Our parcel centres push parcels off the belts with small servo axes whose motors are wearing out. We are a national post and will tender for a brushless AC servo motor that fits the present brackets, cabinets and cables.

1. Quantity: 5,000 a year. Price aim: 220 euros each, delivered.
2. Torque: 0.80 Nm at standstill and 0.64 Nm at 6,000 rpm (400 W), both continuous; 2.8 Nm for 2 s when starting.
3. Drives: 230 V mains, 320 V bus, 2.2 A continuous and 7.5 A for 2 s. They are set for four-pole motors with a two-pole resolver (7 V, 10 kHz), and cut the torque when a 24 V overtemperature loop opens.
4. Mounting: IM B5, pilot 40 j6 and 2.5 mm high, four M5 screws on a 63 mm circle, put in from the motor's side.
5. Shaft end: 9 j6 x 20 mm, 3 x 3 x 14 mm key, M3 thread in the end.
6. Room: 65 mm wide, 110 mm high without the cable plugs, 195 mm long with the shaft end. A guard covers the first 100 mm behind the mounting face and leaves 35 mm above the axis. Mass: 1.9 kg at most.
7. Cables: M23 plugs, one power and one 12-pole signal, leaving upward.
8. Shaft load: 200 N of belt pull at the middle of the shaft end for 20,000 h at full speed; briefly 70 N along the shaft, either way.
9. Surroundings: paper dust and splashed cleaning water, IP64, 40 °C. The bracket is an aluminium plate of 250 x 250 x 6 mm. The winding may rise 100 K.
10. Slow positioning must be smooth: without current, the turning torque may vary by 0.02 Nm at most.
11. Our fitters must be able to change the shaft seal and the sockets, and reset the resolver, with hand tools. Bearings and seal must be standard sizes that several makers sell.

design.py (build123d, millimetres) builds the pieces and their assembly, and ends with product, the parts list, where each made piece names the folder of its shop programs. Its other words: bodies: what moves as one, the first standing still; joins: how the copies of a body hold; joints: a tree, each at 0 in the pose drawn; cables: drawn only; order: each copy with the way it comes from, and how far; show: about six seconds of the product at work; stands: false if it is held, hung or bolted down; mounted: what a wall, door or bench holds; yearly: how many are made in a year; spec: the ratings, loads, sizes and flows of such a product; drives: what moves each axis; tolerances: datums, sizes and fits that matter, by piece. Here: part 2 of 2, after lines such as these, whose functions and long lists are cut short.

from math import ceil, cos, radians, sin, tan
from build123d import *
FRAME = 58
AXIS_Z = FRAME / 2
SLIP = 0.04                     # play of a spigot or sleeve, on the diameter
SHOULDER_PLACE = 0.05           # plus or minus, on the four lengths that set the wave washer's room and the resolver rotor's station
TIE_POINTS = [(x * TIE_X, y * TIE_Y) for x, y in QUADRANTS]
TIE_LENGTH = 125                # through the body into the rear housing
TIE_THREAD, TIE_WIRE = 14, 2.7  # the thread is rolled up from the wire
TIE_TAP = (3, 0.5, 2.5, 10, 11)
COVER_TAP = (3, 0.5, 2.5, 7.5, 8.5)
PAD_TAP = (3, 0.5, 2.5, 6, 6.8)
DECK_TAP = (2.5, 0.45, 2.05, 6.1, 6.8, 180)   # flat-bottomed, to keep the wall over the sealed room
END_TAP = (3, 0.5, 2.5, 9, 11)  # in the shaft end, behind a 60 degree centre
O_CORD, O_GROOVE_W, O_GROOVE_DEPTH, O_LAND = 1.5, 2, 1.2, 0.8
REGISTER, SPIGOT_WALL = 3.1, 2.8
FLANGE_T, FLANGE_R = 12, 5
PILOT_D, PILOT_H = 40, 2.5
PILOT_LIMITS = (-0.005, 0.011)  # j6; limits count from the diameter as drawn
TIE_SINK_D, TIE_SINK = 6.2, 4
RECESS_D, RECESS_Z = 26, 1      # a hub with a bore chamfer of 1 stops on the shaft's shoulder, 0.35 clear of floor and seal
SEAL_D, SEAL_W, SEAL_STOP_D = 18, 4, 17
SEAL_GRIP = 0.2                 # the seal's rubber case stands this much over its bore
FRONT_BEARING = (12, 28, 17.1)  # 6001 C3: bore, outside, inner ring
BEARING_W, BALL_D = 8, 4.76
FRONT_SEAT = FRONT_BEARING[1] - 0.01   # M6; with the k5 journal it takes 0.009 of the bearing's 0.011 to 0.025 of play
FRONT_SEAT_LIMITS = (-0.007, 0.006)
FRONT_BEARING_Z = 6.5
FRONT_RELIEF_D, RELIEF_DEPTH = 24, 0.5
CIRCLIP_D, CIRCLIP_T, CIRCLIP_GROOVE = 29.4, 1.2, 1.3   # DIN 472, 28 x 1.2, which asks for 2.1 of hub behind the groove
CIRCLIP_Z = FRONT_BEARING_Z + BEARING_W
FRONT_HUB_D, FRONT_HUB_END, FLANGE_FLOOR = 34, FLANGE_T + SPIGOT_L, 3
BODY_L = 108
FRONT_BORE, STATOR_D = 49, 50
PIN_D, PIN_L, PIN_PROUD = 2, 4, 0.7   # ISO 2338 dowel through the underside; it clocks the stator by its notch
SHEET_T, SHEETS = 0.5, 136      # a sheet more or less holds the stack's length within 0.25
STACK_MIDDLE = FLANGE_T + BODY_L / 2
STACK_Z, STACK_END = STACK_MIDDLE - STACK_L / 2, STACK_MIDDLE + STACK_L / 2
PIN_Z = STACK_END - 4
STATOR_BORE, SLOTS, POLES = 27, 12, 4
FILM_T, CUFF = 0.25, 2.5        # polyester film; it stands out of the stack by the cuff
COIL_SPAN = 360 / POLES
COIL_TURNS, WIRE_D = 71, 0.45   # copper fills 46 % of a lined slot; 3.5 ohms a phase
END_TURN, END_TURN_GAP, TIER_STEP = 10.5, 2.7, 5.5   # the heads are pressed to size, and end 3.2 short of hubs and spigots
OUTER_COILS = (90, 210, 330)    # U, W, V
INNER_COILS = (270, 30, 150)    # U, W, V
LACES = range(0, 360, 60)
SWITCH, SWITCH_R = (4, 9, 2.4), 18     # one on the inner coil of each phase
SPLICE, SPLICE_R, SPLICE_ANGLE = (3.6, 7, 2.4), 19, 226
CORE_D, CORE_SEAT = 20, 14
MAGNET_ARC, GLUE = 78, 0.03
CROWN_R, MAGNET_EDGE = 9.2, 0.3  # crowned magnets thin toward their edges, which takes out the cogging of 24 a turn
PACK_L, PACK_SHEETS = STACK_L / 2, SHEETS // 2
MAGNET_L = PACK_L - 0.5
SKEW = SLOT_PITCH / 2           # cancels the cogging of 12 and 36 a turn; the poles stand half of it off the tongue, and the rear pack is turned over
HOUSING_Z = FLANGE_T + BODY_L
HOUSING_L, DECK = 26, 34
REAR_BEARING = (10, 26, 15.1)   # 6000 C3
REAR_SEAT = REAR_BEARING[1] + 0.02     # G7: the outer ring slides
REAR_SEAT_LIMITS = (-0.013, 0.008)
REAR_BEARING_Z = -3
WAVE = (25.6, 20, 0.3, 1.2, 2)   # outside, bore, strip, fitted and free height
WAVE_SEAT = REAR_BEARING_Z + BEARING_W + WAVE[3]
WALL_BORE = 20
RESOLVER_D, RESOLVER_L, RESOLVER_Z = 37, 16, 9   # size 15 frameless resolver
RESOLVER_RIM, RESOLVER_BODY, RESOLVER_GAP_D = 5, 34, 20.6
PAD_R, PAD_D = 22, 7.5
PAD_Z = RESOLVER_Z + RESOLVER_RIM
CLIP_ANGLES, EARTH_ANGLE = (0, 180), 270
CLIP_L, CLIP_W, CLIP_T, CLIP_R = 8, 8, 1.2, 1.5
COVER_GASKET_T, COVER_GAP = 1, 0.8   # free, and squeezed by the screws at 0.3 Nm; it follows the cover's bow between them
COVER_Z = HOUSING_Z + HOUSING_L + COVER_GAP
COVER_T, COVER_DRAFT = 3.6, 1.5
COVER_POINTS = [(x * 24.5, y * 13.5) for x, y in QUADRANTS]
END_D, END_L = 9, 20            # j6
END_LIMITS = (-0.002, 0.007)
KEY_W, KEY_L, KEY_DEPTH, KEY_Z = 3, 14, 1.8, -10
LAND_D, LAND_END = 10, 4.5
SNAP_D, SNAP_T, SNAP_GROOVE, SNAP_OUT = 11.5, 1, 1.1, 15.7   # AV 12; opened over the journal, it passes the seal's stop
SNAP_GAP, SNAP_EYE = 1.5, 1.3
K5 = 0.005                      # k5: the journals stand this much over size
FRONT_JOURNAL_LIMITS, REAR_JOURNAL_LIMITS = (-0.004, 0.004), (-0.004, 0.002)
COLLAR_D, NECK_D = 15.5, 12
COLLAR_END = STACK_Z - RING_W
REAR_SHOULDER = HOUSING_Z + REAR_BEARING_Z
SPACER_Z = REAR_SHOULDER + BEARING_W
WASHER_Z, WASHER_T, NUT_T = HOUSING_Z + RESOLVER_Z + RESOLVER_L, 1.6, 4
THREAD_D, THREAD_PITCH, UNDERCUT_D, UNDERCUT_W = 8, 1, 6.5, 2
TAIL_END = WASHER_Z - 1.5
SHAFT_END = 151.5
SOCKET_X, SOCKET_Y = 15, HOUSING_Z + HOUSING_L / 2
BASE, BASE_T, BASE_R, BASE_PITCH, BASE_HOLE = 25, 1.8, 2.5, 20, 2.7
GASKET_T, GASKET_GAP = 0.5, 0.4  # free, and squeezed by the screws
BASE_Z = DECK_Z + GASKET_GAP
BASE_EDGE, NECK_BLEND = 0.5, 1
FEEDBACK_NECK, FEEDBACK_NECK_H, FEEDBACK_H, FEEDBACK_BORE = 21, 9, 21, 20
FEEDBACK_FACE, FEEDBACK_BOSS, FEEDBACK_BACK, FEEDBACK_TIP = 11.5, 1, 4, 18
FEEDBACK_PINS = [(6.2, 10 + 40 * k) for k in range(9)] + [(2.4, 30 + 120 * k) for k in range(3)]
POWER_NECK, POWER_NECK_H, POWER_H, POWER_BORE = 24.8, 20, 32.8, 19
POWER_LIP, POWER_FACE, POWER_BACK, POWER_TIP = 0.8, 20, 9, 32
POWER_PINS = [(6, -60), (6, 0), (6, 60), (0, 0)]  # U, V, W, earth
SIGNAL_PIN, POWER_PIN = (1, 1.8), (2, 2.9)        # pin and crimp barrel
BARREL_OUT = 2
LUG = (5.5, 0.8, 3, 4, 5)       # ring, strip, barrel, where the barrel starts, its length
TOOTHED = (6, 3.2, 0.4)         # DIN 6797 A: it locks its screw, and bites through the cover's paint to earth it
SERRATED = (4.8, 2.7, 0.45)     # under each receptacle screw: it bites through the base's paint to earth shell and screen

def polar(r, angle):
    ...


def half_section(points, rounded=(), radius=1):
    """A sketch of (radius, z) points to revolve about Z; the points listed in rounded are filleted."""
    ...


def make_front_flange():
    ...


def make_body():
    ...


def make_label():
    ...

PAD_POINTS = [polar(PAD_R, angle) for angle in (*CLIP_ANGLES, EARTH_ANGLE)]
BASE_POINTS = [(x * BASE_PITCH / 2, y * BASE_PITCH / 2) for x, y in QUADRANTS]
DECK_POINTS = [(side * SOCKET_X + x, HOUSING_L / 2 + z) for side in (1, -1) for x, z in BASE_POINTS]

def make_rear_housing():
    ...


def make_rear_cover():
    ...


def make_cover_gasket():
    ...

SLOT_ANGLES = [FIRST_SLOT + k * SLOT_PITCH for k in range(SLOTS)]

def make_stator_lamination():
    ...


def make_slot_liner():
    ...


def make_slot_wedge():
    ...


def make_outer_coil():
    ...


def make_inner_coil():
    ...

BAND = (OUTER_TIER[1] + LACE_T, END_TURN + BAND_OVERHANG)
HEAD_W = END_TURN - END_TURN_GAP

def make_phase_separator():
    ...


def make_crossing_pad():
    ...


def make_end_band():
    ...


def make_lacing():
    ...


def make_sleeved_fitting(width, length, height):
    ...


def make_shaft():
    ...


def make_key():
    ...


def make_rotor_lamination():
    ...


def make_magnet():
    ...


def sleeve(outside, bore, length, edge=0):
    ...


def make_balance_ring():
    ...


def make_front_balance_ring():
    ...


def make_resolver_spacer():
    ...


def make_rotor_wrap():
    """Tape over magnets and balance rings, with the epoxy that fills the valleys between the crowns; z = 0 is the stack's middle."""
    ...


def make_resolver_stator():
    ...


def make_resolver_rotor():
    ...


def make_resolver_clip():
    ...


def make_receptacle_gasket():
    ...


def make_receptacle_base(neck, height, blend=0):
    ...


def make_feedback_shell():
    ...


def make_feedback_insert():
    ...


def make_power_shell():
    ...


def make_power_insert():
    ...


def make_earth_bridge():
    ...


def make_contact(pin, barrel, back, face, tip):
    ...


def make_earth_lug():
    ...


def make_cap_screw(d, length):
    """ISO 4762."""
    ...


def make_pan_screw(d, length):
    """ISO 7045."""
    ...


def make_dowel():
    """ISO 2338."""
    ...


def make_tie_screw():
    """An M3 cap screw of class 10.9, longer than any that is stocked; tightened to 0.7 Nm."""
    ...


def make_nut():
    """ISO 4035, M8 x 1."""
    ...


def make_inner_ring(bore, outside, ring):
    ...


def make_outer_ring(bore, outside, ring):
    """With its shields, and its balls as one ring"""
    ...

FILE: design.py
def make_circlip():
    """DIN 472, 28 x 1.2, as it sits in its groove."""
    with BuildPart() as clip:
        with BuildSketch():
            Circle(CIRCLIP_D / 2)
            with Locations((0, 0.6)):
                Circle(CIRCLIP_D / 2 - 2.3, mode=Mode.SUBTRACT)
            lugs = [polar(CIRCLIP_D / 2 - 2.5, 90 + a) for a in (-22, 22)]
            with Locations(*lugs):
                Circle(2.2)
                Circle(1, mode=Mode.SUBTRACT)
            Rectangle(6.5, CIRCLIP_D, align=(Align.CENTER, Align.MIN), mode=Mode.SUBTRACT)
        extrude(amount=CIRCLIP_T)
    return clip.part


def make_toothed_washer(size, gap):
    with BuildPart() as washer:
        add(sleeve(*size))
        with PolarLocations(size[0] / 2, 8):
            Box(*gap, 2, mode=Mode.SUBTRACT)
    return washer.part


def split_ring(outside, bore, thickness, gap):
    with BuildPart() as ring:
        add(sleeve(outside, bore, thickness))
        Box(gap, outside, 3 * thickness, align=(Align.CENTER, Align.MIN, Align.CENTER), mode=Mode.SUBTRACT)
    return ring.part


def make_snap_ring():
    """Inverted circlip AV 12: its eyes lie within its width."""
    with BuildPart() as ring:
        add(split_ring(SNAP_OUT, SNAP_D, SNAP_T, SNAP_GAP))
        with Locations(*[polar((SNAP_OUT + SNAP_D) / 4, 90 + a) for a in (-17, 17)]):
            Hole(SNAP_EYE / 2)
    return ring.part


def make_spring_washer():
    """DIN 128 A8, pressed flat by its nut."""
    return split_ring(14.8, 8.1, WASHER_T, 0.8)


def make_wave_washer():
    """Three waves, drawn at its free height."""
    outside, bore, strip, _, free = WAVE
    rims = [Edge.make_spline([Vector(*polar(d / 2, a), (free - strip) / 2 * (1 - cos(radians(3 * a)))) for a in range(0, 360, 10)], periodic=True,
                             parameters=list(range(37))) for d in (bore, outside)]
    with BuildPart() as washer:
        add(Solid.extrude(Face.make_surface_from_curves(*rims), (0, 0, strip)))
    return washer.part


def make_shaft_seal():
    """Lip seal of DIN 3760 form A, open toward the bearing."""
    r, lip, w = (SEAL_D + SEAL_GRIP) / 2, LAND_D / 2, SEAL_W
    with BuildPart() as seal:
        revolve(half_section([(lip + 0.3, 0), (lip + 1.4, 0), (lip + 1.6, 0.25), (r - 1.2, 0.25), (r - 1, 0), (r, 0), (r, w), (r - 1, w), (r - 1, 1.2),
                              (lip + 1.4, 1.2), (lip + 1.4, 3.1), (lip + 0.4, 3.1), (lip - 0.15, 2.5), (lip - 0.15, 2.2), (lip + 0.3, 1.2)]), Axis.Z)
    return seal.part


def make_o_ring(bore, cord):
    with BuildPart() as ring:
        Torus((bore + cord) / 2, cord / 2)
    return ring.part


# ================================================================ places
def on_axis(station, angle=0, r=0):
    """A piece's frame at a station, turned about the axis; 90 degrees is up."""
    return Location(Plane((0, station, AXIS_Z), x_dir=(-1, 0, 0), z_dir=(0, 1, 0))) * Rot(0, 0, angle) * Pos(r, 0, 0)


def point(r, angle, station):
    x, z = polar(r, angle)
    return [-x, station, AXIS_Z + z]


FEEDBACK, POWER = Pos(-SOCKET_X, SOCKET_Y, BASE_Z), Pos(SOCKET_X, SOCKET_Y, BASE_Z)
FRONT_FACE, TURN_FACE = STACK_Z - END_TURN, STACK_END + END_TURN
PAD_STATION = HOUSING_Z + PAD_Z
O_MIDDLE = O_LAND + O_GROOVE_W / 2
SQUEEZE = (GASKET_T - GASKET_GAP) / 2
LUG_TURN = -105
CLIP_SEATS = [on_axis(PAD_STATION + CLIP_T, a, PAD_R) for a in CLIP_ANGLES]
EARTH_SEAT = on_axis(PAD_STATION + LUG[1], EARTH_ANGLE, PAD_R)
COVER_SEATS = [on_axis(COVER_Z + COVER_T) * Pos(x, y) for x, y in COVER_POINTS]
DECK_SEATS = [place * Pos(x, y, BASE_T) for place in (FEEDBACK, POWER) for x, y in BASE_POINTS]
MAGNET_ANGLES = [side * SKEW / 2 + k * 360 / POLES for side in (-1, 1) for k in range(POLES)]   # north and south outward in turn
SHEET_PLACES = [on_axis(first + k * SHEET_T) * Rot(0, turn, 0) for first, turn in ((STACK_Z, 0), (STACK_MIDDLE + SHEET_T, 180)) for k in range(PACK_SHEETS)]

if __name__ == "__main__":
    stator_sheet, rotor_sheet, magnet = make_stator_lamination(), make_rotor_lamination(), make_magnet()
    liner, wedge, outer_coil, inner_coil = make_slot_liner(), make_slot_wedge(), make_outer_coil(), make_inner_coil()
    separator, band, lacing, switch = make_phase_separator(), make_end_band(), make_lacing(), make_sleeved_fitting(*SWITCH)
    crossing_pad, clip, receptacle_gasket = make_crossing_pad(), make_resolver_clip(), make_receptacle_gasket()
    toothed_washer, serrated_washer = make_toothed_washer(TOOTHED, (1.4, 0.8)), make_toothed_washer(SERRATED, (0.6, 0.4))
    tie_screw, cover_screw, pad_screw, deck_screw = make_tie_screw(), make_cap_screw(3, 10), make_cap_screw(3, 6), make_pan_screw(2.5, 8)
    signal_pin = make_contact(*SIGNAL_PIN, FEEDBACK_BACK, FEEDBACK_FACE + FEEDBACK_BOSS, FEEDBACK_TIP)
    power_pin = make_contact(*POWER_PIN, POWER_BACK, POWER_FACE, POWER_TIP)
    assembly = Compound(children=[
        on_axis(FLANGE_T) * make_body(),  # Body-1
        on_axis(0) * make_front_flange(),  # Front flange-1
        on_axis(HOUSING_Z) * make_rear_housing(),  # Rear housing-1
        on_axis(COVER_Z) * make_rear_cover(),  # Rear cover-1
        on_axis(COVER_Z - (COVER_GAP + COVER_GASKET_T) / 2) * make_cover_gasket(),  # Cover gasket-1
        Location(Plane((FRAME / 2, FLANGE_T + BODY_L / 2, AXIS_Z), x_dir=(0, 1, 0), z_dir=(1, 0, 0))) * make_label(),  # Rating label-1
        *[on_axis(TIE_SINK) * Pos(x, y) * Rot(180, 0, 0) * tie_screw for x, y in TIE_POINTS],  # Tie screw
        *[seat * Pos(0, 0, TOOTHED[2]) * cover_screw for seat in COVER_SEATS],  # Cover screw
        on_axis(FLANGE_T + O_MIDDLE) * make_o_ring(FRONT_BORE - 2 * O_CORD, O_CORD),  # Front O-ring-1
        on_axis(HOUSING_Z - O_MIDDLE) * make_o_ring(STATOR_D - 2 * O_CORD, O_CORD),  # Rear O-ring-1
        Pos(0, PIN_Z, AXIS_Z - STATOR_D / 2 + PIN_PROUD - PIN_L) * make_dowel(),  # Stator pin-1
        *[on_axis(STACK_Z + k * SHEET_T) * stator_sheet for k in range(SHEETS)],  # Stator lamination
        *[on_axis(STACK_Z - CUFF, a) * liner for a in SLOT_ANGLES],  # Slot liner
        *[on_axis(STACK_Z - CUFF, a) * wedge for a in SLOT_ANGLES],  # Slot wedge
        *[on_axis(STACK_MIDDLE, a) * outer_coil for a in OUTER_COILS],  # Outer coil
        *[on_axis(STACK_MIDDLE, a) * inner_coil for a in INNER_COILS],  # Inner coil
        *[on_axis(z, 270) * Rot(turn, 0, 0) * separator for z, turn in ((STACK_Z - TIER_STEP, 180), (STACK_END + TIER_STEP, 0))],  # Phase separator
        *[on_axis(z, a) * crossing_pad for z in (STACK_Z - TIER_STEP - FILM_T, STACK_END + TIER_STEP) for a in INNER_COILS],  # Crossing pad
        *[on_axis(z, 270) * band for z in (STACK_Z - BAND[1], STACK_END)],  # End band
        *[on_axis(z, a) * lacing for z in (FRONT_FACE + HEAD_W / 2, TURN_FACE - HEAD_W / 2) for a in LACES],  # Lacing
        *[on_axis(TURN_FACE, a, SWITCH_R) * switch for a in INNER_COILS],  # Thermal switch
        on_axis(TURN_FACE, SPLICE_ANGLE, SPLICE_R) * make_sleeved_fitting(*SPLICE),  # Star splice-1
        on_axis(0) * make_shaft(),  # Shaft-1
        Pos(0, KEY_Z, AXIS_Z + END_D / 2 - KEY_DEPTH) * Rot(0, 0, 90) * make_key(),  # Key-1
        *[place * rotor_sheet for place in SHEET_PLACES],  # Rotor lamination
        *[on_axis(STACK_Z + k // POLES * PACK_L + (PACK_L - MAGNET_L) / 2, a) * magnet for k, a in enumerate(MAGNET_ANGLES)],  # Magnet
        on_axis(COLLAR_END) * make_front_balance_ring(),  # Front balance ring-1
        on_axis(STACK_END) * make_balance_ring(),  # Balance ring-1
        on_axis(STACK_MIDDLE) * make_rotor_wrap(),  # Rotor wrap-1
        on_axis(RECESS_Z) * make_shaft_seal(),  # Shaft seal-1
        on_axis(FRONT_BEARING_Z - SNAP_T) * make_snap_ring(),  # Snap ring-1
        on_axis(FRONT_BEARING_Z) * make_inner_ring(*FRONT_BEARING),  # Front bearing inner ring-1
        on_axis(FRONT_BEARING_Z) * make_outer_ring(*FRONT_BEARING),  # Front bearing outer ring-1
        on_axis(CIRCLIP_Z) * make_circlip(),  # Circlip-1
        on_axis(REAR_SHOULDER) * make_inner_ring(*REAR_BEARING),  # Rear bearing inner ring-1
        on_axis(REAR_SHOULDER) * make_outer_ring(*REAR_BEARING),  # Rear bearing outer ring-1
        on_axis(SPACER_Z - (WAVE[4] - WAVE[3]) / 2) * make_wave_washer(),  # Wave washer-1
        on_axis(SPACER_Z) * make_resolver_spacer(),  # Resolver spacer-1
        on_axis(HOUSING_Z + RESOLVER_Z) * make_resolver_rotor(),  # Resolver rotor-1
        on_axis(HOUSING_Z + RESOLVER_Z) * make_resolver_stator(),  # Resolver stator-1
        on_axis(WASHER_Z) * make_spring_washer(),  # Resolver washer-1
        on_axis(WASHER_Z + WASHER_T) * make_nut(),  # Resolver nut-1
        *[on_axis(PAD_STATION, a, PAD_R) * clip for a in CLIP_ANGLES],  # Resolver clip
        *[seat * Pos(0, 0, TOOTHED[2]) * pad_screw for seat in CLIP_SEATS],  # Clip screw
        on_axis(PAD_STATION, EARTH_ANGLE, PAD_R) * Rot(0, 0, LUG_TURN) * make_earth_lug(),  # Earth lug-1
        *[seat * toothed_washer for seat in (*CLIP_SEATS, EARTH_SEAT, *COVER_SEATS)],  # Toothed washer
        EARTH_SEAT * Pos(0, 0, TOOTHED[2]) * pad_screw,  # Earth screw-1
        *[Pos(0, 0, -GASKET_GAP - SQUEEZE) * place * receptacle_gasket for place in (FEEDBACK, POWER)],  # Receptacle gasket
        FEEDBACK * make_receptacle_base(FEEDBACK_NECK, FEEDBACK_NECK_H, NECK_BLEND),  # Feedback base-1
        FEEDBACK * make_feedback_shell(),  # Feedback shell-1
        FEEDBACK * make_feedback_insert(),  # Feedback insert-1
        FEEDBACK * Pos(0, 0, FEEDBACK_FACE + 0.75) * make_o_ring(FEEDBACK_BORE - 3, 1.5),  # Feedback O-ring-1
        *[FEEDBACK * Pos(*polar(*pin)) * signal_pin for pin in FEEDBACK_PINS],  # Signal pin
        POWER * make_receptacle_base(POWER_NECK, POWER_NECK_H),  # Power base-1
        POWER * make_power_shell(),  # Power shell-1
        POWER * make_power_insert(),  # Power insert-1
        *[POWER * Pos(*polar(*pin)) * power_pin for pin in POWER_PINS],  # Power pin
        POWER * make_earth_bridge(),  # Earth bridge-1
        *[seat * serrated_washer for seat in DECK_SEATS],  # Receptacle washer
        *[seat * Pos(0, 0, SERRATED[2]) * deck_screw for seat in DECK_SEATS],  # Receptacle screw
    ])


# ================================================================ product
def copies(name, count):
    return [f"{name}-{k + 1}" for k in range(count)]


def tapped(tap, places, way):
    return [{"male": False, "d": tap[0], "pitch": tap[1], "from": list(p), "to": [c + w * tap[3] for c, w in zip(p, way)]} for p in places]


BLACK = "#1b1b1d paint"
FEEDBACK_UNIT = "M23 signal flange receptacle, 12 pins, 160 V 7 A, IP67"
POWER_UNIT = "M23 power flange receptacle, 6 seats with 4 pins, earth pin bonded to the shell, 630 V 28 A, IP67"
RESOLVER_UNIT = "frameless resolver size 15, 2 poles, 7 V 10 kHz, ratio 0.5, keyed bore"
FRONT_BEARING_UNIT, REAR_BEARING_UNIT = "ball bearing 6001-2Z/C3", "ball bearing 6000-2Z/C3"
WINDING = f"enamelled copper wire {WIRE_D} mm, 200 C, motor stator coil of {COIL_TURNS} turns"

PIECES = {
    "Body": {"folder": "body", "material": "aluminium 6063-T6", "finish": BLACK},
    # The flange is bare where it is turned; its edges are painted black
    "Front flange": {"folder": "front_flange", "material": "aluminium A380", "finish": "aluminium"},
    "Rear housing": {"folder": "rear_housing", "material": "aluminium A380", "finish": BLACK,
                     "threads": tapped(TIE_TAP, [(x, y, 0) for x, y in TIE_POINTS], (0, 0, 1))
                     + tapped(COVER_TAP, [(x, y, HOUSING_L) for x, y in COVER_POINTS], (0, 0, -1))
                     + tapped(PAD_TAP, [(x, y, PAD_Z) for x, y in PAD_POINTS], (0, 0, -1))
                     + tapped(DECK_TAP, [(x, DECK, z) for x, z in DECK_POINTS], (0, -1, 0))},
    "Rear cover": {"folder": "rear_cover", "material": "aluminium A380", "finish": BLACK},
    "Cover gasket": {"folder": "cover_gasket", "material": "rubber NBR", "finish": "black rubber"},
    "Rating label": {"folder": "rating_label", "material": "PET", "finish": "#c8c8c8 plastic"},
    "Stator lamination": {"folder": "stator_lamination", "material": "electrical steel M400-50A", "finish": "steel"},
    "Rotor lamination": {"folder": "rotor_lamination", "material": "electrical steel M400-50A", "finish": "steel"},
    "Slot liner": {"folder": "slot_liner", "material": "PET", "finish": "#f0ece0 plastic"},
    "Slot wedge": {"folder": "slot_wedge", "material": "PET", "finish": "#f0ece0 plastic"},
    "Phase separator": {"folder": "phase_separator", "material": "PET", "finish": "#f0ece0 plastic"},
    "Crossing pad": {"folder": "crossing_pad", "material": "PET", "finish": "#f0ece0 plastic"},
    "End band": {"folder": "end_band", "material": "PET", "finish": "#f0ece0 plastic"},
    "Shaft": {"folder": "shaft", "material": "steel C45", "finish": "steel",
              "threads": tapped(END_TAP, [(0, 0, -END_L)], (0, 0, 1))
              + [{"male": True, "d": THREAD_D, "pitch": THREAD_PITCH, "from": [0, 0, SHAFT_END], "to": [0, 0, TAIL_END + UNDERCUT_W]}]},
    "Balance ring": {"folder": "balance_ring", "material": "aluminium 7075-T6", "finish": "aluminium"},
    "Front balance ring": {"folder": "front_balance_ring", "material": "aluminium 7075-T6", "finish": "aluminium"},
    "Resolver spacer": {"folder": "resolver_spacer", "material": "free-cutting steel 11SMnPb30", "finish": "blackened steel"},
    "Resolver clip": {"folder": "resolver_clip", "material": "stainless spring steel 301", "finish": "stainless steel"},
    "Tie screw": {"folder": "tie_screw", "material": "bolt steel 23MnB4", "finish": "zinc steel",
                  "threads": [{"male": True, "d": 3, "pitch": 0.5, "from": [0, 0, TIE_THREAD - TIE_LENGTH], "to": [0, 0, -TIE_LENGTH]}]},
    # Wire and banding tape are bought; coils and wrap are wound in place and drawn as solid bundles
    "Outer coil": {"bought": WINDING + ", outer tier", "material": "copper", "finish": "copper", "grams": 23},
    "Inner coil": {"bought": WINDING + ", inner tier", "material": "copper", "finish": "copper", "grams": 22},
    "Lacing": {"bought": "braided polyester lacing tape 1.5 mm", "material": "fabric", "finish": "#d8b98a plastic", "grams": 0.02},
    "Thermal switch": {"bought": "sleeved thermal switch 145 C, normally closed, 250 V 2 A", "finish": "#e8e8e8 plastic", "grams": 0.6},
    "Star splice": {"bought": "insulated parallel crimp splice 0.1 to 0.5 mm2", "material": "copper", "finish": "#303030 plastic", "grams": 0.4},
    "Magnet": {"bought": f"NdFeB N38SH arc magnet, seat R{CORE_D / 2:g}, crown R{CROWN_R}, {MAGNET_L} long, {MAGNET_ARC} degrees, magnetised parallel, nickel plated",
               "finish": "nickel", "grams": 9},
    "Rotor wrap": {"bought": "aramid roving and epoxy, banding tape 0.3 mm", "material": "aramid epoxy", "finish": "#b89a3c plastic", "grams": 5},
    "Key": {"bought": f"parallel key DIN 6885 A {KEY_W}x{KEY_W}x{KEY_L}", "material": "steel C45", "finish": "steel"},
    "Front bearing inner ring": {"bought": FRONT_BEARING_UNIT, "material": "bearing steel 100Cr6", "finish": "steel", "grams": 6},
    "Front bearing outer ring": {"bought": FRONT_BEARING_UNIT, "material": "bearing steel 100Cr6", "finish": "steel", "grams": 15},
    "Rear bearing inner ring": {"bought": REAR_BEARING_UNIT, "material": "bearing steel 100Cr6", "finish": "steel", "grams": 5},
    "Rear bearing outer ring": {"bought": REAR_BEARING_UNIT, "material": "bearing steel 100Cr6", "finish": "steel", "grams": 14},
    "Circlip": {"bought": "internal circlip DIN 472 28x1.2", "material": "spring steel", "finish": "blackened steel", "flexible": True},
    "Snap ring": {"bought": "external inverted circlip AV 12, with eyes", "material": "spring steel", "finish": "blackened steel", "flexible": True},
    "Wave washer": {"bought": "bearing preload wave washer 25.6x20x0.3, 2 high, 45 N at 1.2", "material": "spring steel", "finish": "blackened steel", "flexible": True},
    "Shaft seal": {"bought": "rotary shaft lip seal 10x18x4 FKM", "material": "rubber FKM", "finish": "black rubber"},
    "Front O-ring": {"bought": "ORING 46x1.5", "material": "rubber NBR"},
    "Rear O-ring": {"bought": "ORING 47x1.5", "material": "rubber NBR"},
    "Resolver stator": {"bought": RESOLVER_UNIT, "finish": "steel", "grams": 48},
    "Resolver rotor": {"bought": RESOLVER_UNIT, "finish": "steel", "grams": 22},
    "Resolver washer": {"bought": "spring lock washer DIN 128 A8", "material": "spring steel", "finish": "blackened steel"},
    "Resolver nut": {"bought": "ISO4035 M8x1"},
    "Earth lug": {"bought": "ring terminal M3, 0.5 to 1 mm2, tinned copper", "material": "copper", "finish": "tin", "grams": 0.5},
    "Toothed washer": {"bought": "toothed lock washer DIN 6797 A3.2", "material": "spring steel", "finish": "zinc steel"},
    "Receptacle gasket": {"bought": "flat gasket for M23 flange receptacle, 25 x 25 x 0.5", "material": "rubber NBR", "finish": "black rubber"},
    "Feedback base": {"bought": FEEDBACK_UNIT, "material": "zinc", "finish": BLACK, "grams": 8},
    "Feedback shell": {"bought": FEEDBACK_UNIT, "material": "zinc", "finish": "nickel", "grams": 8},
    "Feedback insert": {"bought": FEEDBACK_UNIT, "material": "PBT-GF30 V0", "finish": "#cfcbb8 plastic", "grams": 2.5},
    "Feedback O-ring": {"bought": FEEDBACK_UNIT, "material": "rubber FKM", "finish": "black rubber", "grams": 0.2},
    "Signal pin": {"bought": FEEDBACK_UNIT, "material": "brass C360", "finish": "gold", "grams": 0.2},
    "Power base": {"bought": POWER_UNIT, "material": "zinc", "finish": BLACK, "grams": 22},
    "Power shell": {"bought": POWER_UNIT, "material": "zinc", "finish": "nickel", "grams": 11},
    "Power insert": {"bought": POWER_UNIT, "material": "PA6-GF30 V0", "finish": "#6e2412 plastic", "grams": 4.5},
    "Power pin": {"bought": POWER_UNIT, "material": "brass C360", "finish": "gold", "grams": 0.9},
    "Earth bridge": {"bought": POWER_UNIT, "material": "phosphor bronze", "finish": "tin", "grams": 0.15},
    "Receptacle washer": {"bought": "serrated safety lock washer S 2.5, 2.7x4.8x0.45", "material": "spring steel", "finish": "blackened steel"},
    "Stator pin": {"bought": f"ISO2338 {PIN_D}x{PIN_L}"},
    "Cover screw": {"bought": "ISO4762 M3x10", "finish": "zinc steel"},
    "Clip screw": {"bought": "ISO4762 M3x6", "finish": "zinc steel"},
    "Earth screw": {"bought": "ISO4762 M3x6", "finish": "zinc steel"},
    "Receptacle screw": {"bought": "ISO7045 M2.5x8", "finish": "blackened steel"},
}


def spot(d, z):
    return [0, -d / 2, z]


def fit(d, z, limits):
    return {"at": spot(d, z), "size": list(limits)}


def shoulder(d, z):
    return {"at": spot(d, z), "place": SHOULDER_PLACE}


# Shaft end and pilot j6, journals k5, front seat M6, rear seat G7. Shoulders count from the joint faces, and on the shaft from its collar.
TOLERANCES = {
    "Shaft": {"features": [fit(END_D, KEY_Z, END_LIMITS), fit(FRONT_BEARING[0] + K5, FRONT_BEARING_Z + BEARING_W / 2, FRONT_JOURNAL_LIMITS),
                           fit(REAR_BEARING[0] + K5, REAR_SHOULDER + BEARING_W / 2, REAR_JOURNAL_LIMITS), shoulder(NECK_D - 1, REAR_SHOULDER)]},
    "Front flange": {"datums": [spot(FRAME - 2, FLANGE_T), spot(FRONT_BORE - SLIP, FRONT_HUB_END - REGISTER / 2)],
                     "features": [fit(PILOT_D, -PILOT_H / 2, PILOT_LIMITS), fit(FRONT_SEAT, FRONT_BEARING_Z + BEARING_W / 2, FRONT_SEAT_LIMITS),
                                  shoulder(FRONT_RELIEF_D + 1, FRONT_BEARING_Z)]},
    "Body": {"features": [shoulder(FRAME - 2, BODY_L)]},
    "Rear housing": {"features": [fit(REAR_SEAT, REAR_BEARING_Z + BEARING_W / 2, REAR_SEAT_LIMITS), shoulder(WALL_BORE + 1, WAVE_SEAT)]},
}


def lead(d, colour, corners):
    """A wire through corner points, bent round each at three and a half diameters."""
    corners = [Vector(*c) for c in corners]
    ways = [(b - a).normalized() for a, b in zip(corners, corners[1:])]
    through = [(corners[0], ways[0])]
    for corner, before, after in zip(corners[1:], ways, ways[1:]):
        run = 3.5 * d * tan(radians(before.get_angle(after) / 2))
        through += [(corner - before * run, before), (corner + after * run, after)] if run > 0.8 else [(corner, (before + after).normalized())]
    through.append((corners[-1], ways[-1]))
    return {"d": d, "finish": colour + " plastic", "through": [["frame", [round(c, 2) for c in p], [round(c, 3) for c in w]] for p, w in through]}


def up_to(place, pin, back, drop):
    """The last, upright run of a lead into a contact's crimp barrel."""
    x, y, z = (place * Pos(*polar(*pin), back - BARREL_OUT)).position
    return [(x, y, z - drop), (x, y, z)]


def beside(place, *offset):
    return tuple((place * Pos(*offset)).position)


def round_head(r, first, last, station):
    """Corners of a run round the axis, at most 20 degrees apart."""
    steps = ceil(abs(last - first) / 20)
    return [point(r, first + (last - first) * k / steps, station) for k in range(steps + 1)]


def out_of(place, size, side, across=0):
    """The first run of a lead from one end of a sleeved fitting."""
    return [beside(place, across, side * (size[1] / 2 + run), size[2] / 2) for run in (0, 1.5)]


POWER_LEAD, SIGNAL_LEAD, LINK = 1.4, 0.8, 0.9       # 0.5 mm2 PTFE, 0.14 mm2 PTFE, sleeved winding wire
LUG_PLACE = on_axis(PAD_STATION, EARTH_ANGLE, PAD_R) * Rot(0, 0, LUG_TURN)
U_SWITCH, W_SWITCH, V_SWITCH = (on_axis(TURN_FACE, a, SWITCH_R) for a in INNER_COILS)
SPLICE_PLACE = on_axis(TURN_FACE, SPLICE_ANGLE, SPLICE_R)
TAIL_ANGLE, INNER_TAIL_R, OUTER_TAIL_R = 48, 18, 22  # a coil's tails leave beside one of its slots, this far from its middle
U_START, W_START, V_START = (a + TAIL_ANGLE for a in INNER_COILS)
U_STAR, W_STAR, V_STAR = (a - TAIL_ANGLE for a in OUTER_COILS)
LOW_RUN, HIGH_RUN, FRONT_RUN = TURN_FACE + 1.2, TURN_FACE + 5, FRONT_FACE - 1.2

# Electrics. The drive stands in a cabinet; it holds the mains fuse, the power stage with its current and I2t limits, and the stop circuit.
#   Phases U, V, W: from the drive's 320 V bus, 152 V induced at 6000 rpm, 1.91 A at stall, 6.7 A peak for 2 s; three power pins, 0.5 mm2 leads.
#     All three are wired alike, 120 degrees apart: pin, inner coil, link at the front, outer coil, star splice.
#     U: Inner coil-1, Outer coil-1. V: Inner coil-3, Outer coil-3. W: Inner coil-2, Outer coil-2.
#   Earth: middle power pin, 0.5 mm2 lead, ring lug on a bare pad of the rear housing; bare joint faces lead on to body and flange.
#     The earth bridge bonds the power shell to that pin; serrated washers and screws bond both receptacles, and so the screens, to the housing.
#   Resolver: 7 V, 10 kHz, 50 mA from the drive on R1 R2; cosine S1 S3 and sine S2 S4 to its resolver input; six signal pins.
#     Its zero (sine nought, cosine greatest) lies where direct current from U to V holds the rotor.
#   Thermal switches: one a phase, in series in the 24 V, 10 mA loop of the drive's overtemperature input, which cuts the torque; two signal pins.
# The stator's leads are laced to the rear head, which grips them, and run in glass sleeving through window and well; neither is drawn
# Each lead has 40 of slack, pushed into its well, so that a receptacle lifts out; the slack is not drawn
CABLES = [
    # Phase leads U, V, W, each to its inner coil
    lead(POWER_LEAD, "black", [point(INNER_TAIL_R, U_START, TURN_FACE), *round_head(20.2, U_START - 20, 131, HIGH_RUN), point(20, 113, HIGH_RUN + 1),
                               point(19.8, 113, HOUSING_Z + 7.5), *up_to(POWER, POWER_PINS[0], POWER_BACK, 10)]),
    lead(POWER_LEAD, "red", [point(INNER_TAIL_R, V_START, TURN_FACE), *round_head(17.8, V_START - 20, 122, HIGH_RUN - 1), point(18.2, 102, HIGH_RUN),
                             point(20.2, 102, HOUSING_Z + 6), point(25.5, 113, SOCKET_Y), *up_to(POWER, POWER_PINS[1], POWER_BACK, 11)]),
    lead(POWER_LEAD, "blue", [point(INNER_TAIL_R, W_START, TURN_FACE), point(20.2, 83, HOUSING_Z + 7), point(23.5, 108, SOCKET_Y + 4.5),
                              *up_to(POWER, POWER_PINS[2], POWER_BACK, 11)]),
    # Earth
    lead(POWER_LEAD, "#8fb52a", [beside(LUG_PLACE, LUG[3] + LUG[4], 0, LUG[2] / 2), beside(LUG_PLACE, LUG[3] + LUG[4] + 2.5, 0, LUG[2] / 2),
                                 point(21, 222, PAD_STATION + 3.5), *[point(18.5, a, PAD_STATION + 6.5) for a in (200, 180, 160)], point(19.8, 140, PAD_STATION + 6.5),
                                 point(21.8, 121, PAD_STATION + 6.5), point(30, 112, PAD_STATION + 6), *up_to(POWER, POWER_PINS[3], POWER_BACK, 6)]),
    # Links from each inner coil to the outer coil opposite
    *[lead(LINK, "#d8b98a", [point(INNER_TAIL_R, a + TAIL_ANGLE, FRONT_FACE), *round_head(20, a + 70, a + 110, FRONT_RUN),
                             point(OUTER_TAIL_R, a + 180 - TAIL_ANGLE, FRONT_FACE)]) for a in INNER_COILS],
    # Tails U, V, W, from each outer coil to the star splice
    lead(LINK, "#d8b98a", [point(OUTER_TAIL_R, U_STAR, TURN_FACE), *round_head(23.1, U_STAR - 12, SPLICE_ANGLE + 32 - 360, LOW_RUN), *out_of(SPLICE_PLACE, SPLICE, 1, 0.6)[::-1]]),
    lead(LINK, "#d8b98a", [point(OUTER_TAIL_R, V_STAR, TURN_FACE), *round_head(21.3, V_STAR - 12, SPLICE_ANGLE + 32, LOW_RUN), *out_of(SPLICE_PLACE, SPLICE, 1, -0.6)[::-1]]),
    lead(LINK, "#d8b98a", [point(OUTER_TAIL_R, W_STAR, TURN_FACE), *round_head(OUTER_TAIL_R, W_STAR + 12, SPLICE_ANGLE - 30, LOW_RUN), *out_of(SPLICE_PLACE, SPLICE, -1)[::-1]]),
    # Thermal loop: pin, switches W, U and V, pin
    lead(SIGNAL_LEAD, "white", [*out_of(W_SWITCH, SWITCH, 1), point(19.5, 64, HIGH_RUN - 1), point(20.4, 66, HOUSING_Z + 7.5), *up_to(FEEDBACK, FEEDBACK_PINS[6], FEEDBACK_BACK, 6)]),
    lead(SIGNAL_LEAD, "white", [*out_of(W_SWITCH, SWITCH, -1, -1), *round_head(16.2, -4, -56, LOW_RUN), *out_of(U_SWITCH, SWITCH, 1, -1)[::-1]]),
    lead(SIGNAL_LEAD, "white", [*out_of(U_SWITCH, SWITCH, -1, -1), *round_head(16.2, 236, 184, LOW_RUN), *out_of(V_SWITCH, SWITCH, 1, -1)[::-1]]),
    lead(SIGNAL_LEAD, "white", [*out_of(V_SWITCH, SWITCH, -1, -1), *round_head(16.2, 116, 82, LOW_RUN), point(17.4, 69, HIGH_RUN - 2), point(20.4, 72, HOUSING_Z + 7.5),
                                *up_to(FEEDBACK, FEEDBACK_PINS[7], FEEDBACK_BACK, 6)]),
    # Resolver
    *[lead(SIGNAL_LEAD, colour, [point(RESOLVER_BODY / 2, a, SOCKET_Y + behind), point(24, a, SOCKET_Y + behind), *up_to(FEEDBACK, FEEDBACK_PINS[pin], FEEDBACK_BACK, 6)])
      for colour, a, behind, pin in (("#e8b0b0", 70, 1.8, 0), ("#e8e0a0", 70, 3.4, 9), ("red", 70, 5, 1), ("black", 64, 1.8, 10), ("yellow", 64, 3.4, 3), ("blue", 64, 5, 2))],
]

STATOR_SHEETS, ROTOR_SHEETS = copies("Stator lamination", SHEETS), copies("Rotor lamination", SHEETS)
PACKS = {"front pack": ROTOR_SHEETS[:PACK_SHEETS], "rear pack": ROTOR_SHEETS[PACK_SHEETS:]}
PADS, TOOTHED_WASHERS = copies("Crossing pad", 2 * len(INNER_COILS)), copies("Toothed washer", 7)
LINERS, WEDGES, MAGNETS, LACINGS = copies("Slot liner", SLOTS), copies("Slot wedge", SLOTS), copies("Magnet", 2 * POLES), copies("Lacing", 2 * len(LACES))
COIL_AT = dict(zip(OUTER_COILS + INNER_COILS, copies("Outer coil", 3) + copies("Inner coil", 3)))
SLOT_COILS = [next(name for middle, name in COIL_AT.items() if (a - middle) % 360 in (COIL_SPAN / 2, 360 - COIL_SPAN / 2)) for a in SLOT_ANGLES]
OUTER_WEDGES, INNER_WEDGES = ([wedge for wedge, name in zip(WEDGES, SLOT_COILS) if name.startswith(tier)] for tier in ("Outer", "Inner"))
LACED_COILS = [next(COIL_AT[middle] for middle in OUTER_COILS if cos(radians(a - middle)) > 0.5) for a in LACES]
SWITCHES, RINGS = copies("Thermal switch", len(INNER_COILS)), ["Front balance ring-1", "Balance ring-1"]
FEEDBACK_PARTS = ["Feedback base-1", "Feedback shell-1", "Feedback insert-1", "Feedback O-ring-1", *copies("Signal pin", len(FEEDBACK_PINS))]
POWER_PARTS = ["Power base-1", "Power shell-1", "Power insert-1", "Earth bridge-1", *copies("Power pin", len(POWER_PINS))]
FRONT, REAR, ABOVE = [0, -1, 0], [0, 1, 0], [0, 0, 1]


def put(names, way, travel):
    return {"put": [names] if isinstance(names, str) else names, "from": way, "travel": travel}


def stacked(sheets):
    return [{"put": sheets[:1]}, *[put(sheet, REAR, 2) for sheet in sheets[1:]]]

# Tie screws and the resolver nut are set with medium threadlocker, which is not listed
JOINS = [
    *[[a, b, "glue"] for stack in (STATOR_SHEETS, *PACKS.values()) for a, b in zip(stack, stack[1:])],   # baked bonding varnish
    *[[sheet, "Body-1", "press"] for sheet in STATOR_SHEETS],      # shrink fit: the stack, wetted with high-temperature retaining compound, slides into the body at 180 C
    ["Stator pin-1", "Body-1", "press"],
    *[[sheet, "Shaft-1", "glue"] for sheet in ROTOR_SHEETS],       # epoxy; the tongues clock the packs and key them
    # Impregnating varnish binds all that touches in the winding; one neighbour of each piece is named
    *[[film, name, "glue"] for films in (LINERS, WEDGES) for film, name in zip(films, SLOT_COILS)],
    *[[pad, name, "glue"] for pad, name in zip(PADS, 2 * copies("Inner coil", 3))],
    *[[liner, STATOR_SHEETS[SHEETS // 2], "glue"] for liner in LINERS],
    *[[strip, "Outer coil-1", "glue"] for strip in copies("Phase separator", 2)],
    *[[tie, name, "tie"] for tie, name in zip(LACINGS, 2 * LACED_COILS)],
    *[[f"End band-{k // len(LACES) + 1}", tie, "glue"] for k, tie in enumerate(LACINGS)],
    *[[switch, name, "glue"] for switch, name in zip(SWITCHES, copies("Inner coil", 3))], ["Star splice-1", "Inner coil-1", "glue"],
    # A magnet is glued along its whole pack; the middle sheet is named
    *[[name, ROTOR_SHEETS[PACK_SHEETS // 2 + k // POLES * PACK_SHEETS], "glue"] for k, name in enumerate(MAGNETS)],
    *[["Rotor wrap-1", name, "glue"] for name in MAGNETS + RINGS],
    *[[name, "Shaft-1", "press"] for name in (*RINGS, "Key-1", "Front bearing inner ring-1", "Rear bearing inner ring-1")],
    ["Front bearing outer ring-1", "Front flange-1", "press"], ["Shaft seal-1", "Front flange-1", "press"],
    *[[name, "Feedback insert-1", "press"] for name in ("Feedback base-1", "Feedback shell-1", *copies("Signal pin", len(FEEDBACK_PINS)))],
    *[[name, "Power insert-1", "press"] for name in ("Power base-1", "Power shell-1", *copies("Power pin", len(POWER_PINS)))],
    ["Earth bridge-1", "Power pin-4", "press"],
    ["Rating label-1", "Body-1", "glue"],
]

ORDER = [
    {"put": ["Body-1"]},
    put("Stator pin-1", [0, 0, -1], 6),
    {"group": "stator", "steps": [
        *stacked(STATOR_SHEETS),
        put(LINERS, REAR, 80),
        # The inserter draws each tier's coils into the slots together with their wedges; the heads are formed afterwards.
        put(OUTER_WEDGES, REAR, 80), {"put": copies("Outer coil", 3), "in_place": "wound"},
        put("Phase separator-1", FRONT, 11), put("Phase separator-2", REAR, 11), put(PADS[:3], FRONT, 8), put(PADS[3:], REAR, 8),
        put(INNER_WEDGES, REAR, 92), {"put": copies("Inner coil", 3), "in_place": "wound"},
        put([*SWITCHES, "Star splice-1"], REAR, 5),
        {"put": LACINGS, "in_place": "tied"},
        put("End band-1", FRONT, 15), put("End band-2", REAR, 15)]},
    put("@stator", REAR, 105),
    # Grease holds the wave washer in its seat; a fixture clamps housing and body together until the tie screws are in.
    {"group": "rear end", "steps": [{"put": ["Rear housing-1"]}, put("Rear O-ring-1", FRONT, 8), put("Wave washer-1", FRONT, 15)]},
    put("@rear end", REAR, 15),
    {"group": "rotor", "steps": [
        {"put": ["Shaft-1"]}, put("Front balance ring-1", REAR, 128),
        *[step for name, sheets in PACKS.items() for step in ({"group": name, "steps": stacked(sheets)}, put("@" + name, REAR, SHAFT_END + 1 - STACK_Z))],
        put("Balance ring-1", REAR, 54),
        *[put(name, [-cos(radians(a)), 0, sin(radians(a))], 10) for name, a in zip(MAGNETS, MAGNET_ANGLES)],
        {"put": ["Rotor wrap-1"], "in_place": "wound"},
        put(["Rear bearing inner ring-1", "Rear bearing outer ring-1"], REAR, 36),
        {"group": "front end", "steps": [{"put": ["Front flange-1"]}, put(["Front bearing inner ring-1", "Front bearing outer ring-1"], REAR, 14),
                                         put("Circlip-1", REAR, 6), put("Front O-ring-1", REAR, 8)]},
        # A sleeve through the seal's bore presses on the inner ring. For a new bearing the seal is pulled, and the snap ring lifted by its eyes.
        put("@front end", FRONT, 40), put("Snap ring-1", FRONT, 28), put("Shaft seal-1", FRONT, 26)]},
    # Against the magnets' pull, the fixture holds the drive end, and a mandrel on the tail's thread runs in the bearing wall's bore, through the wave washer.
    put("@rotor", FRONT, 156),
    put(copies("Tie screw", 4), FRONT, TIE_LENGTH + 8),
    put("Resolver spacer-1", REAR, 28),
    put(["Resolver rotor-1", "Resolver stator-1"], REAR, 24),
    put("Resolver washer-1", REAR, 8), put("Resolver nut-1", REAR, 8),
    put([*copies("Resolver clip", 2), "Earth lug-1"], REAR, 20), put(TOOTHED_WASHERS[:3], REAR, 20), put([*copies("Clip screw", 2), "Earth screw-1"], REAR, 24),
    # The leads are drawn up through the wells, and their crimped pins clicked into the inserts.
    put(copies("Receptacle gasket", 2), ABOVE, 5), put(FEEDBACK_PARTS, ABOVE, 10), put(POWER_PARTS, ABOVE, 10),
    put(copies("Receptacle washer", 8), ABOVE, 36), put(copies("Receptacle screw", 8), ABOVE, 44),
    # Phasing: pin, tongues and key clock winding, magnets and resolver rotor, so the resolver's stator, set in with its slots on the diagonal, needs
    # only a trim. With 1.5 A from U to V, the clips are eased, it is turned by its slots until the sine reads nought, and the clips are tightened.
    # Then the setting line is scribed across its rim and the earth pad in one stroke.
    put("Cover gasket-1", REAR, 8), put("Rear cover-1", REAR, 10), put(TOOTHED_WASHERS[3:], REAR, 8), put(copies("Cover screw", 4), REAR, 16),
    put("Key-1", ABOVE, 6), put("Rating label-1", [1, 0, 0], 5),
]

product = {
    "name": "Brushless AC servo motor, frame 58, 0.8 Nm, with resolver",
    "yearly": 5000,
    "pieces": PIECES,
    "tolerances": TOLERANCES,
    "bodies": {"frame": ["Body-1"],
               "rotor": ["Shaft-1", "Key-1", *ROTOR_SHEETS, *MAGNETS, *RINGS, "Rotor wrap-1", "Snap ring-1", "Front bearing inner ring-1",
                         "Rear bearing inner ring-1", "Resolver spacer-1", "Resolver rotor-1", "Resolver washer-1", "Resolver nut-1"]},
    "joins": JOINS,
    "joints": [{"name": "shaft", "type": "hinge", "on": "frame", "moves": "rotor", "at": [0, 0, AXIS_Z], "axis": [0, -1, 0]}],
    # The ratings are those of the warm motor, with its magnets at 90 C: 152 V at 6000 rpm, 0.80 Nm at 1.91 A and 2.8 Nm at 6.7 A.
    # All six coils drive all eight magnets; one of each is named
    "drives": [{"joint": "shaft", "by": ["Outer coil-1", "Magnet-1"], "rated": 0.64, "peak": 2.8, "speed": 6000 * 6, "brake": False}],
    "cables": CABLES,
    "order": ORDER,
    "stands": False, "mounted": ["Front flange-1"],
    "show": [{"move": {"shaft": 90}, "seconds": 0.8}, {"move": {"shaft": -90}, "seconds": 1.2}, {"move": {"shaft": 1080}, "seconds": 2.5, "steady": True},
             {"move": {"shaft": 0}, "seconds": 1.5}],
    "spec": {"size": [58, 175.8, 97], "grams": 1700, "volts": 230, "watts": 400, "ip": 64, "mates": [["Front flange-1", "PCD 63"]],
             "loads": [{"joint": "shaft", "newton_metres": 2.8}, {"on": "Shaft-1", "newtons": 200, "way": [0, 0, -1], "at": [0, KEY_Z, AXIS_Z]}]},
}
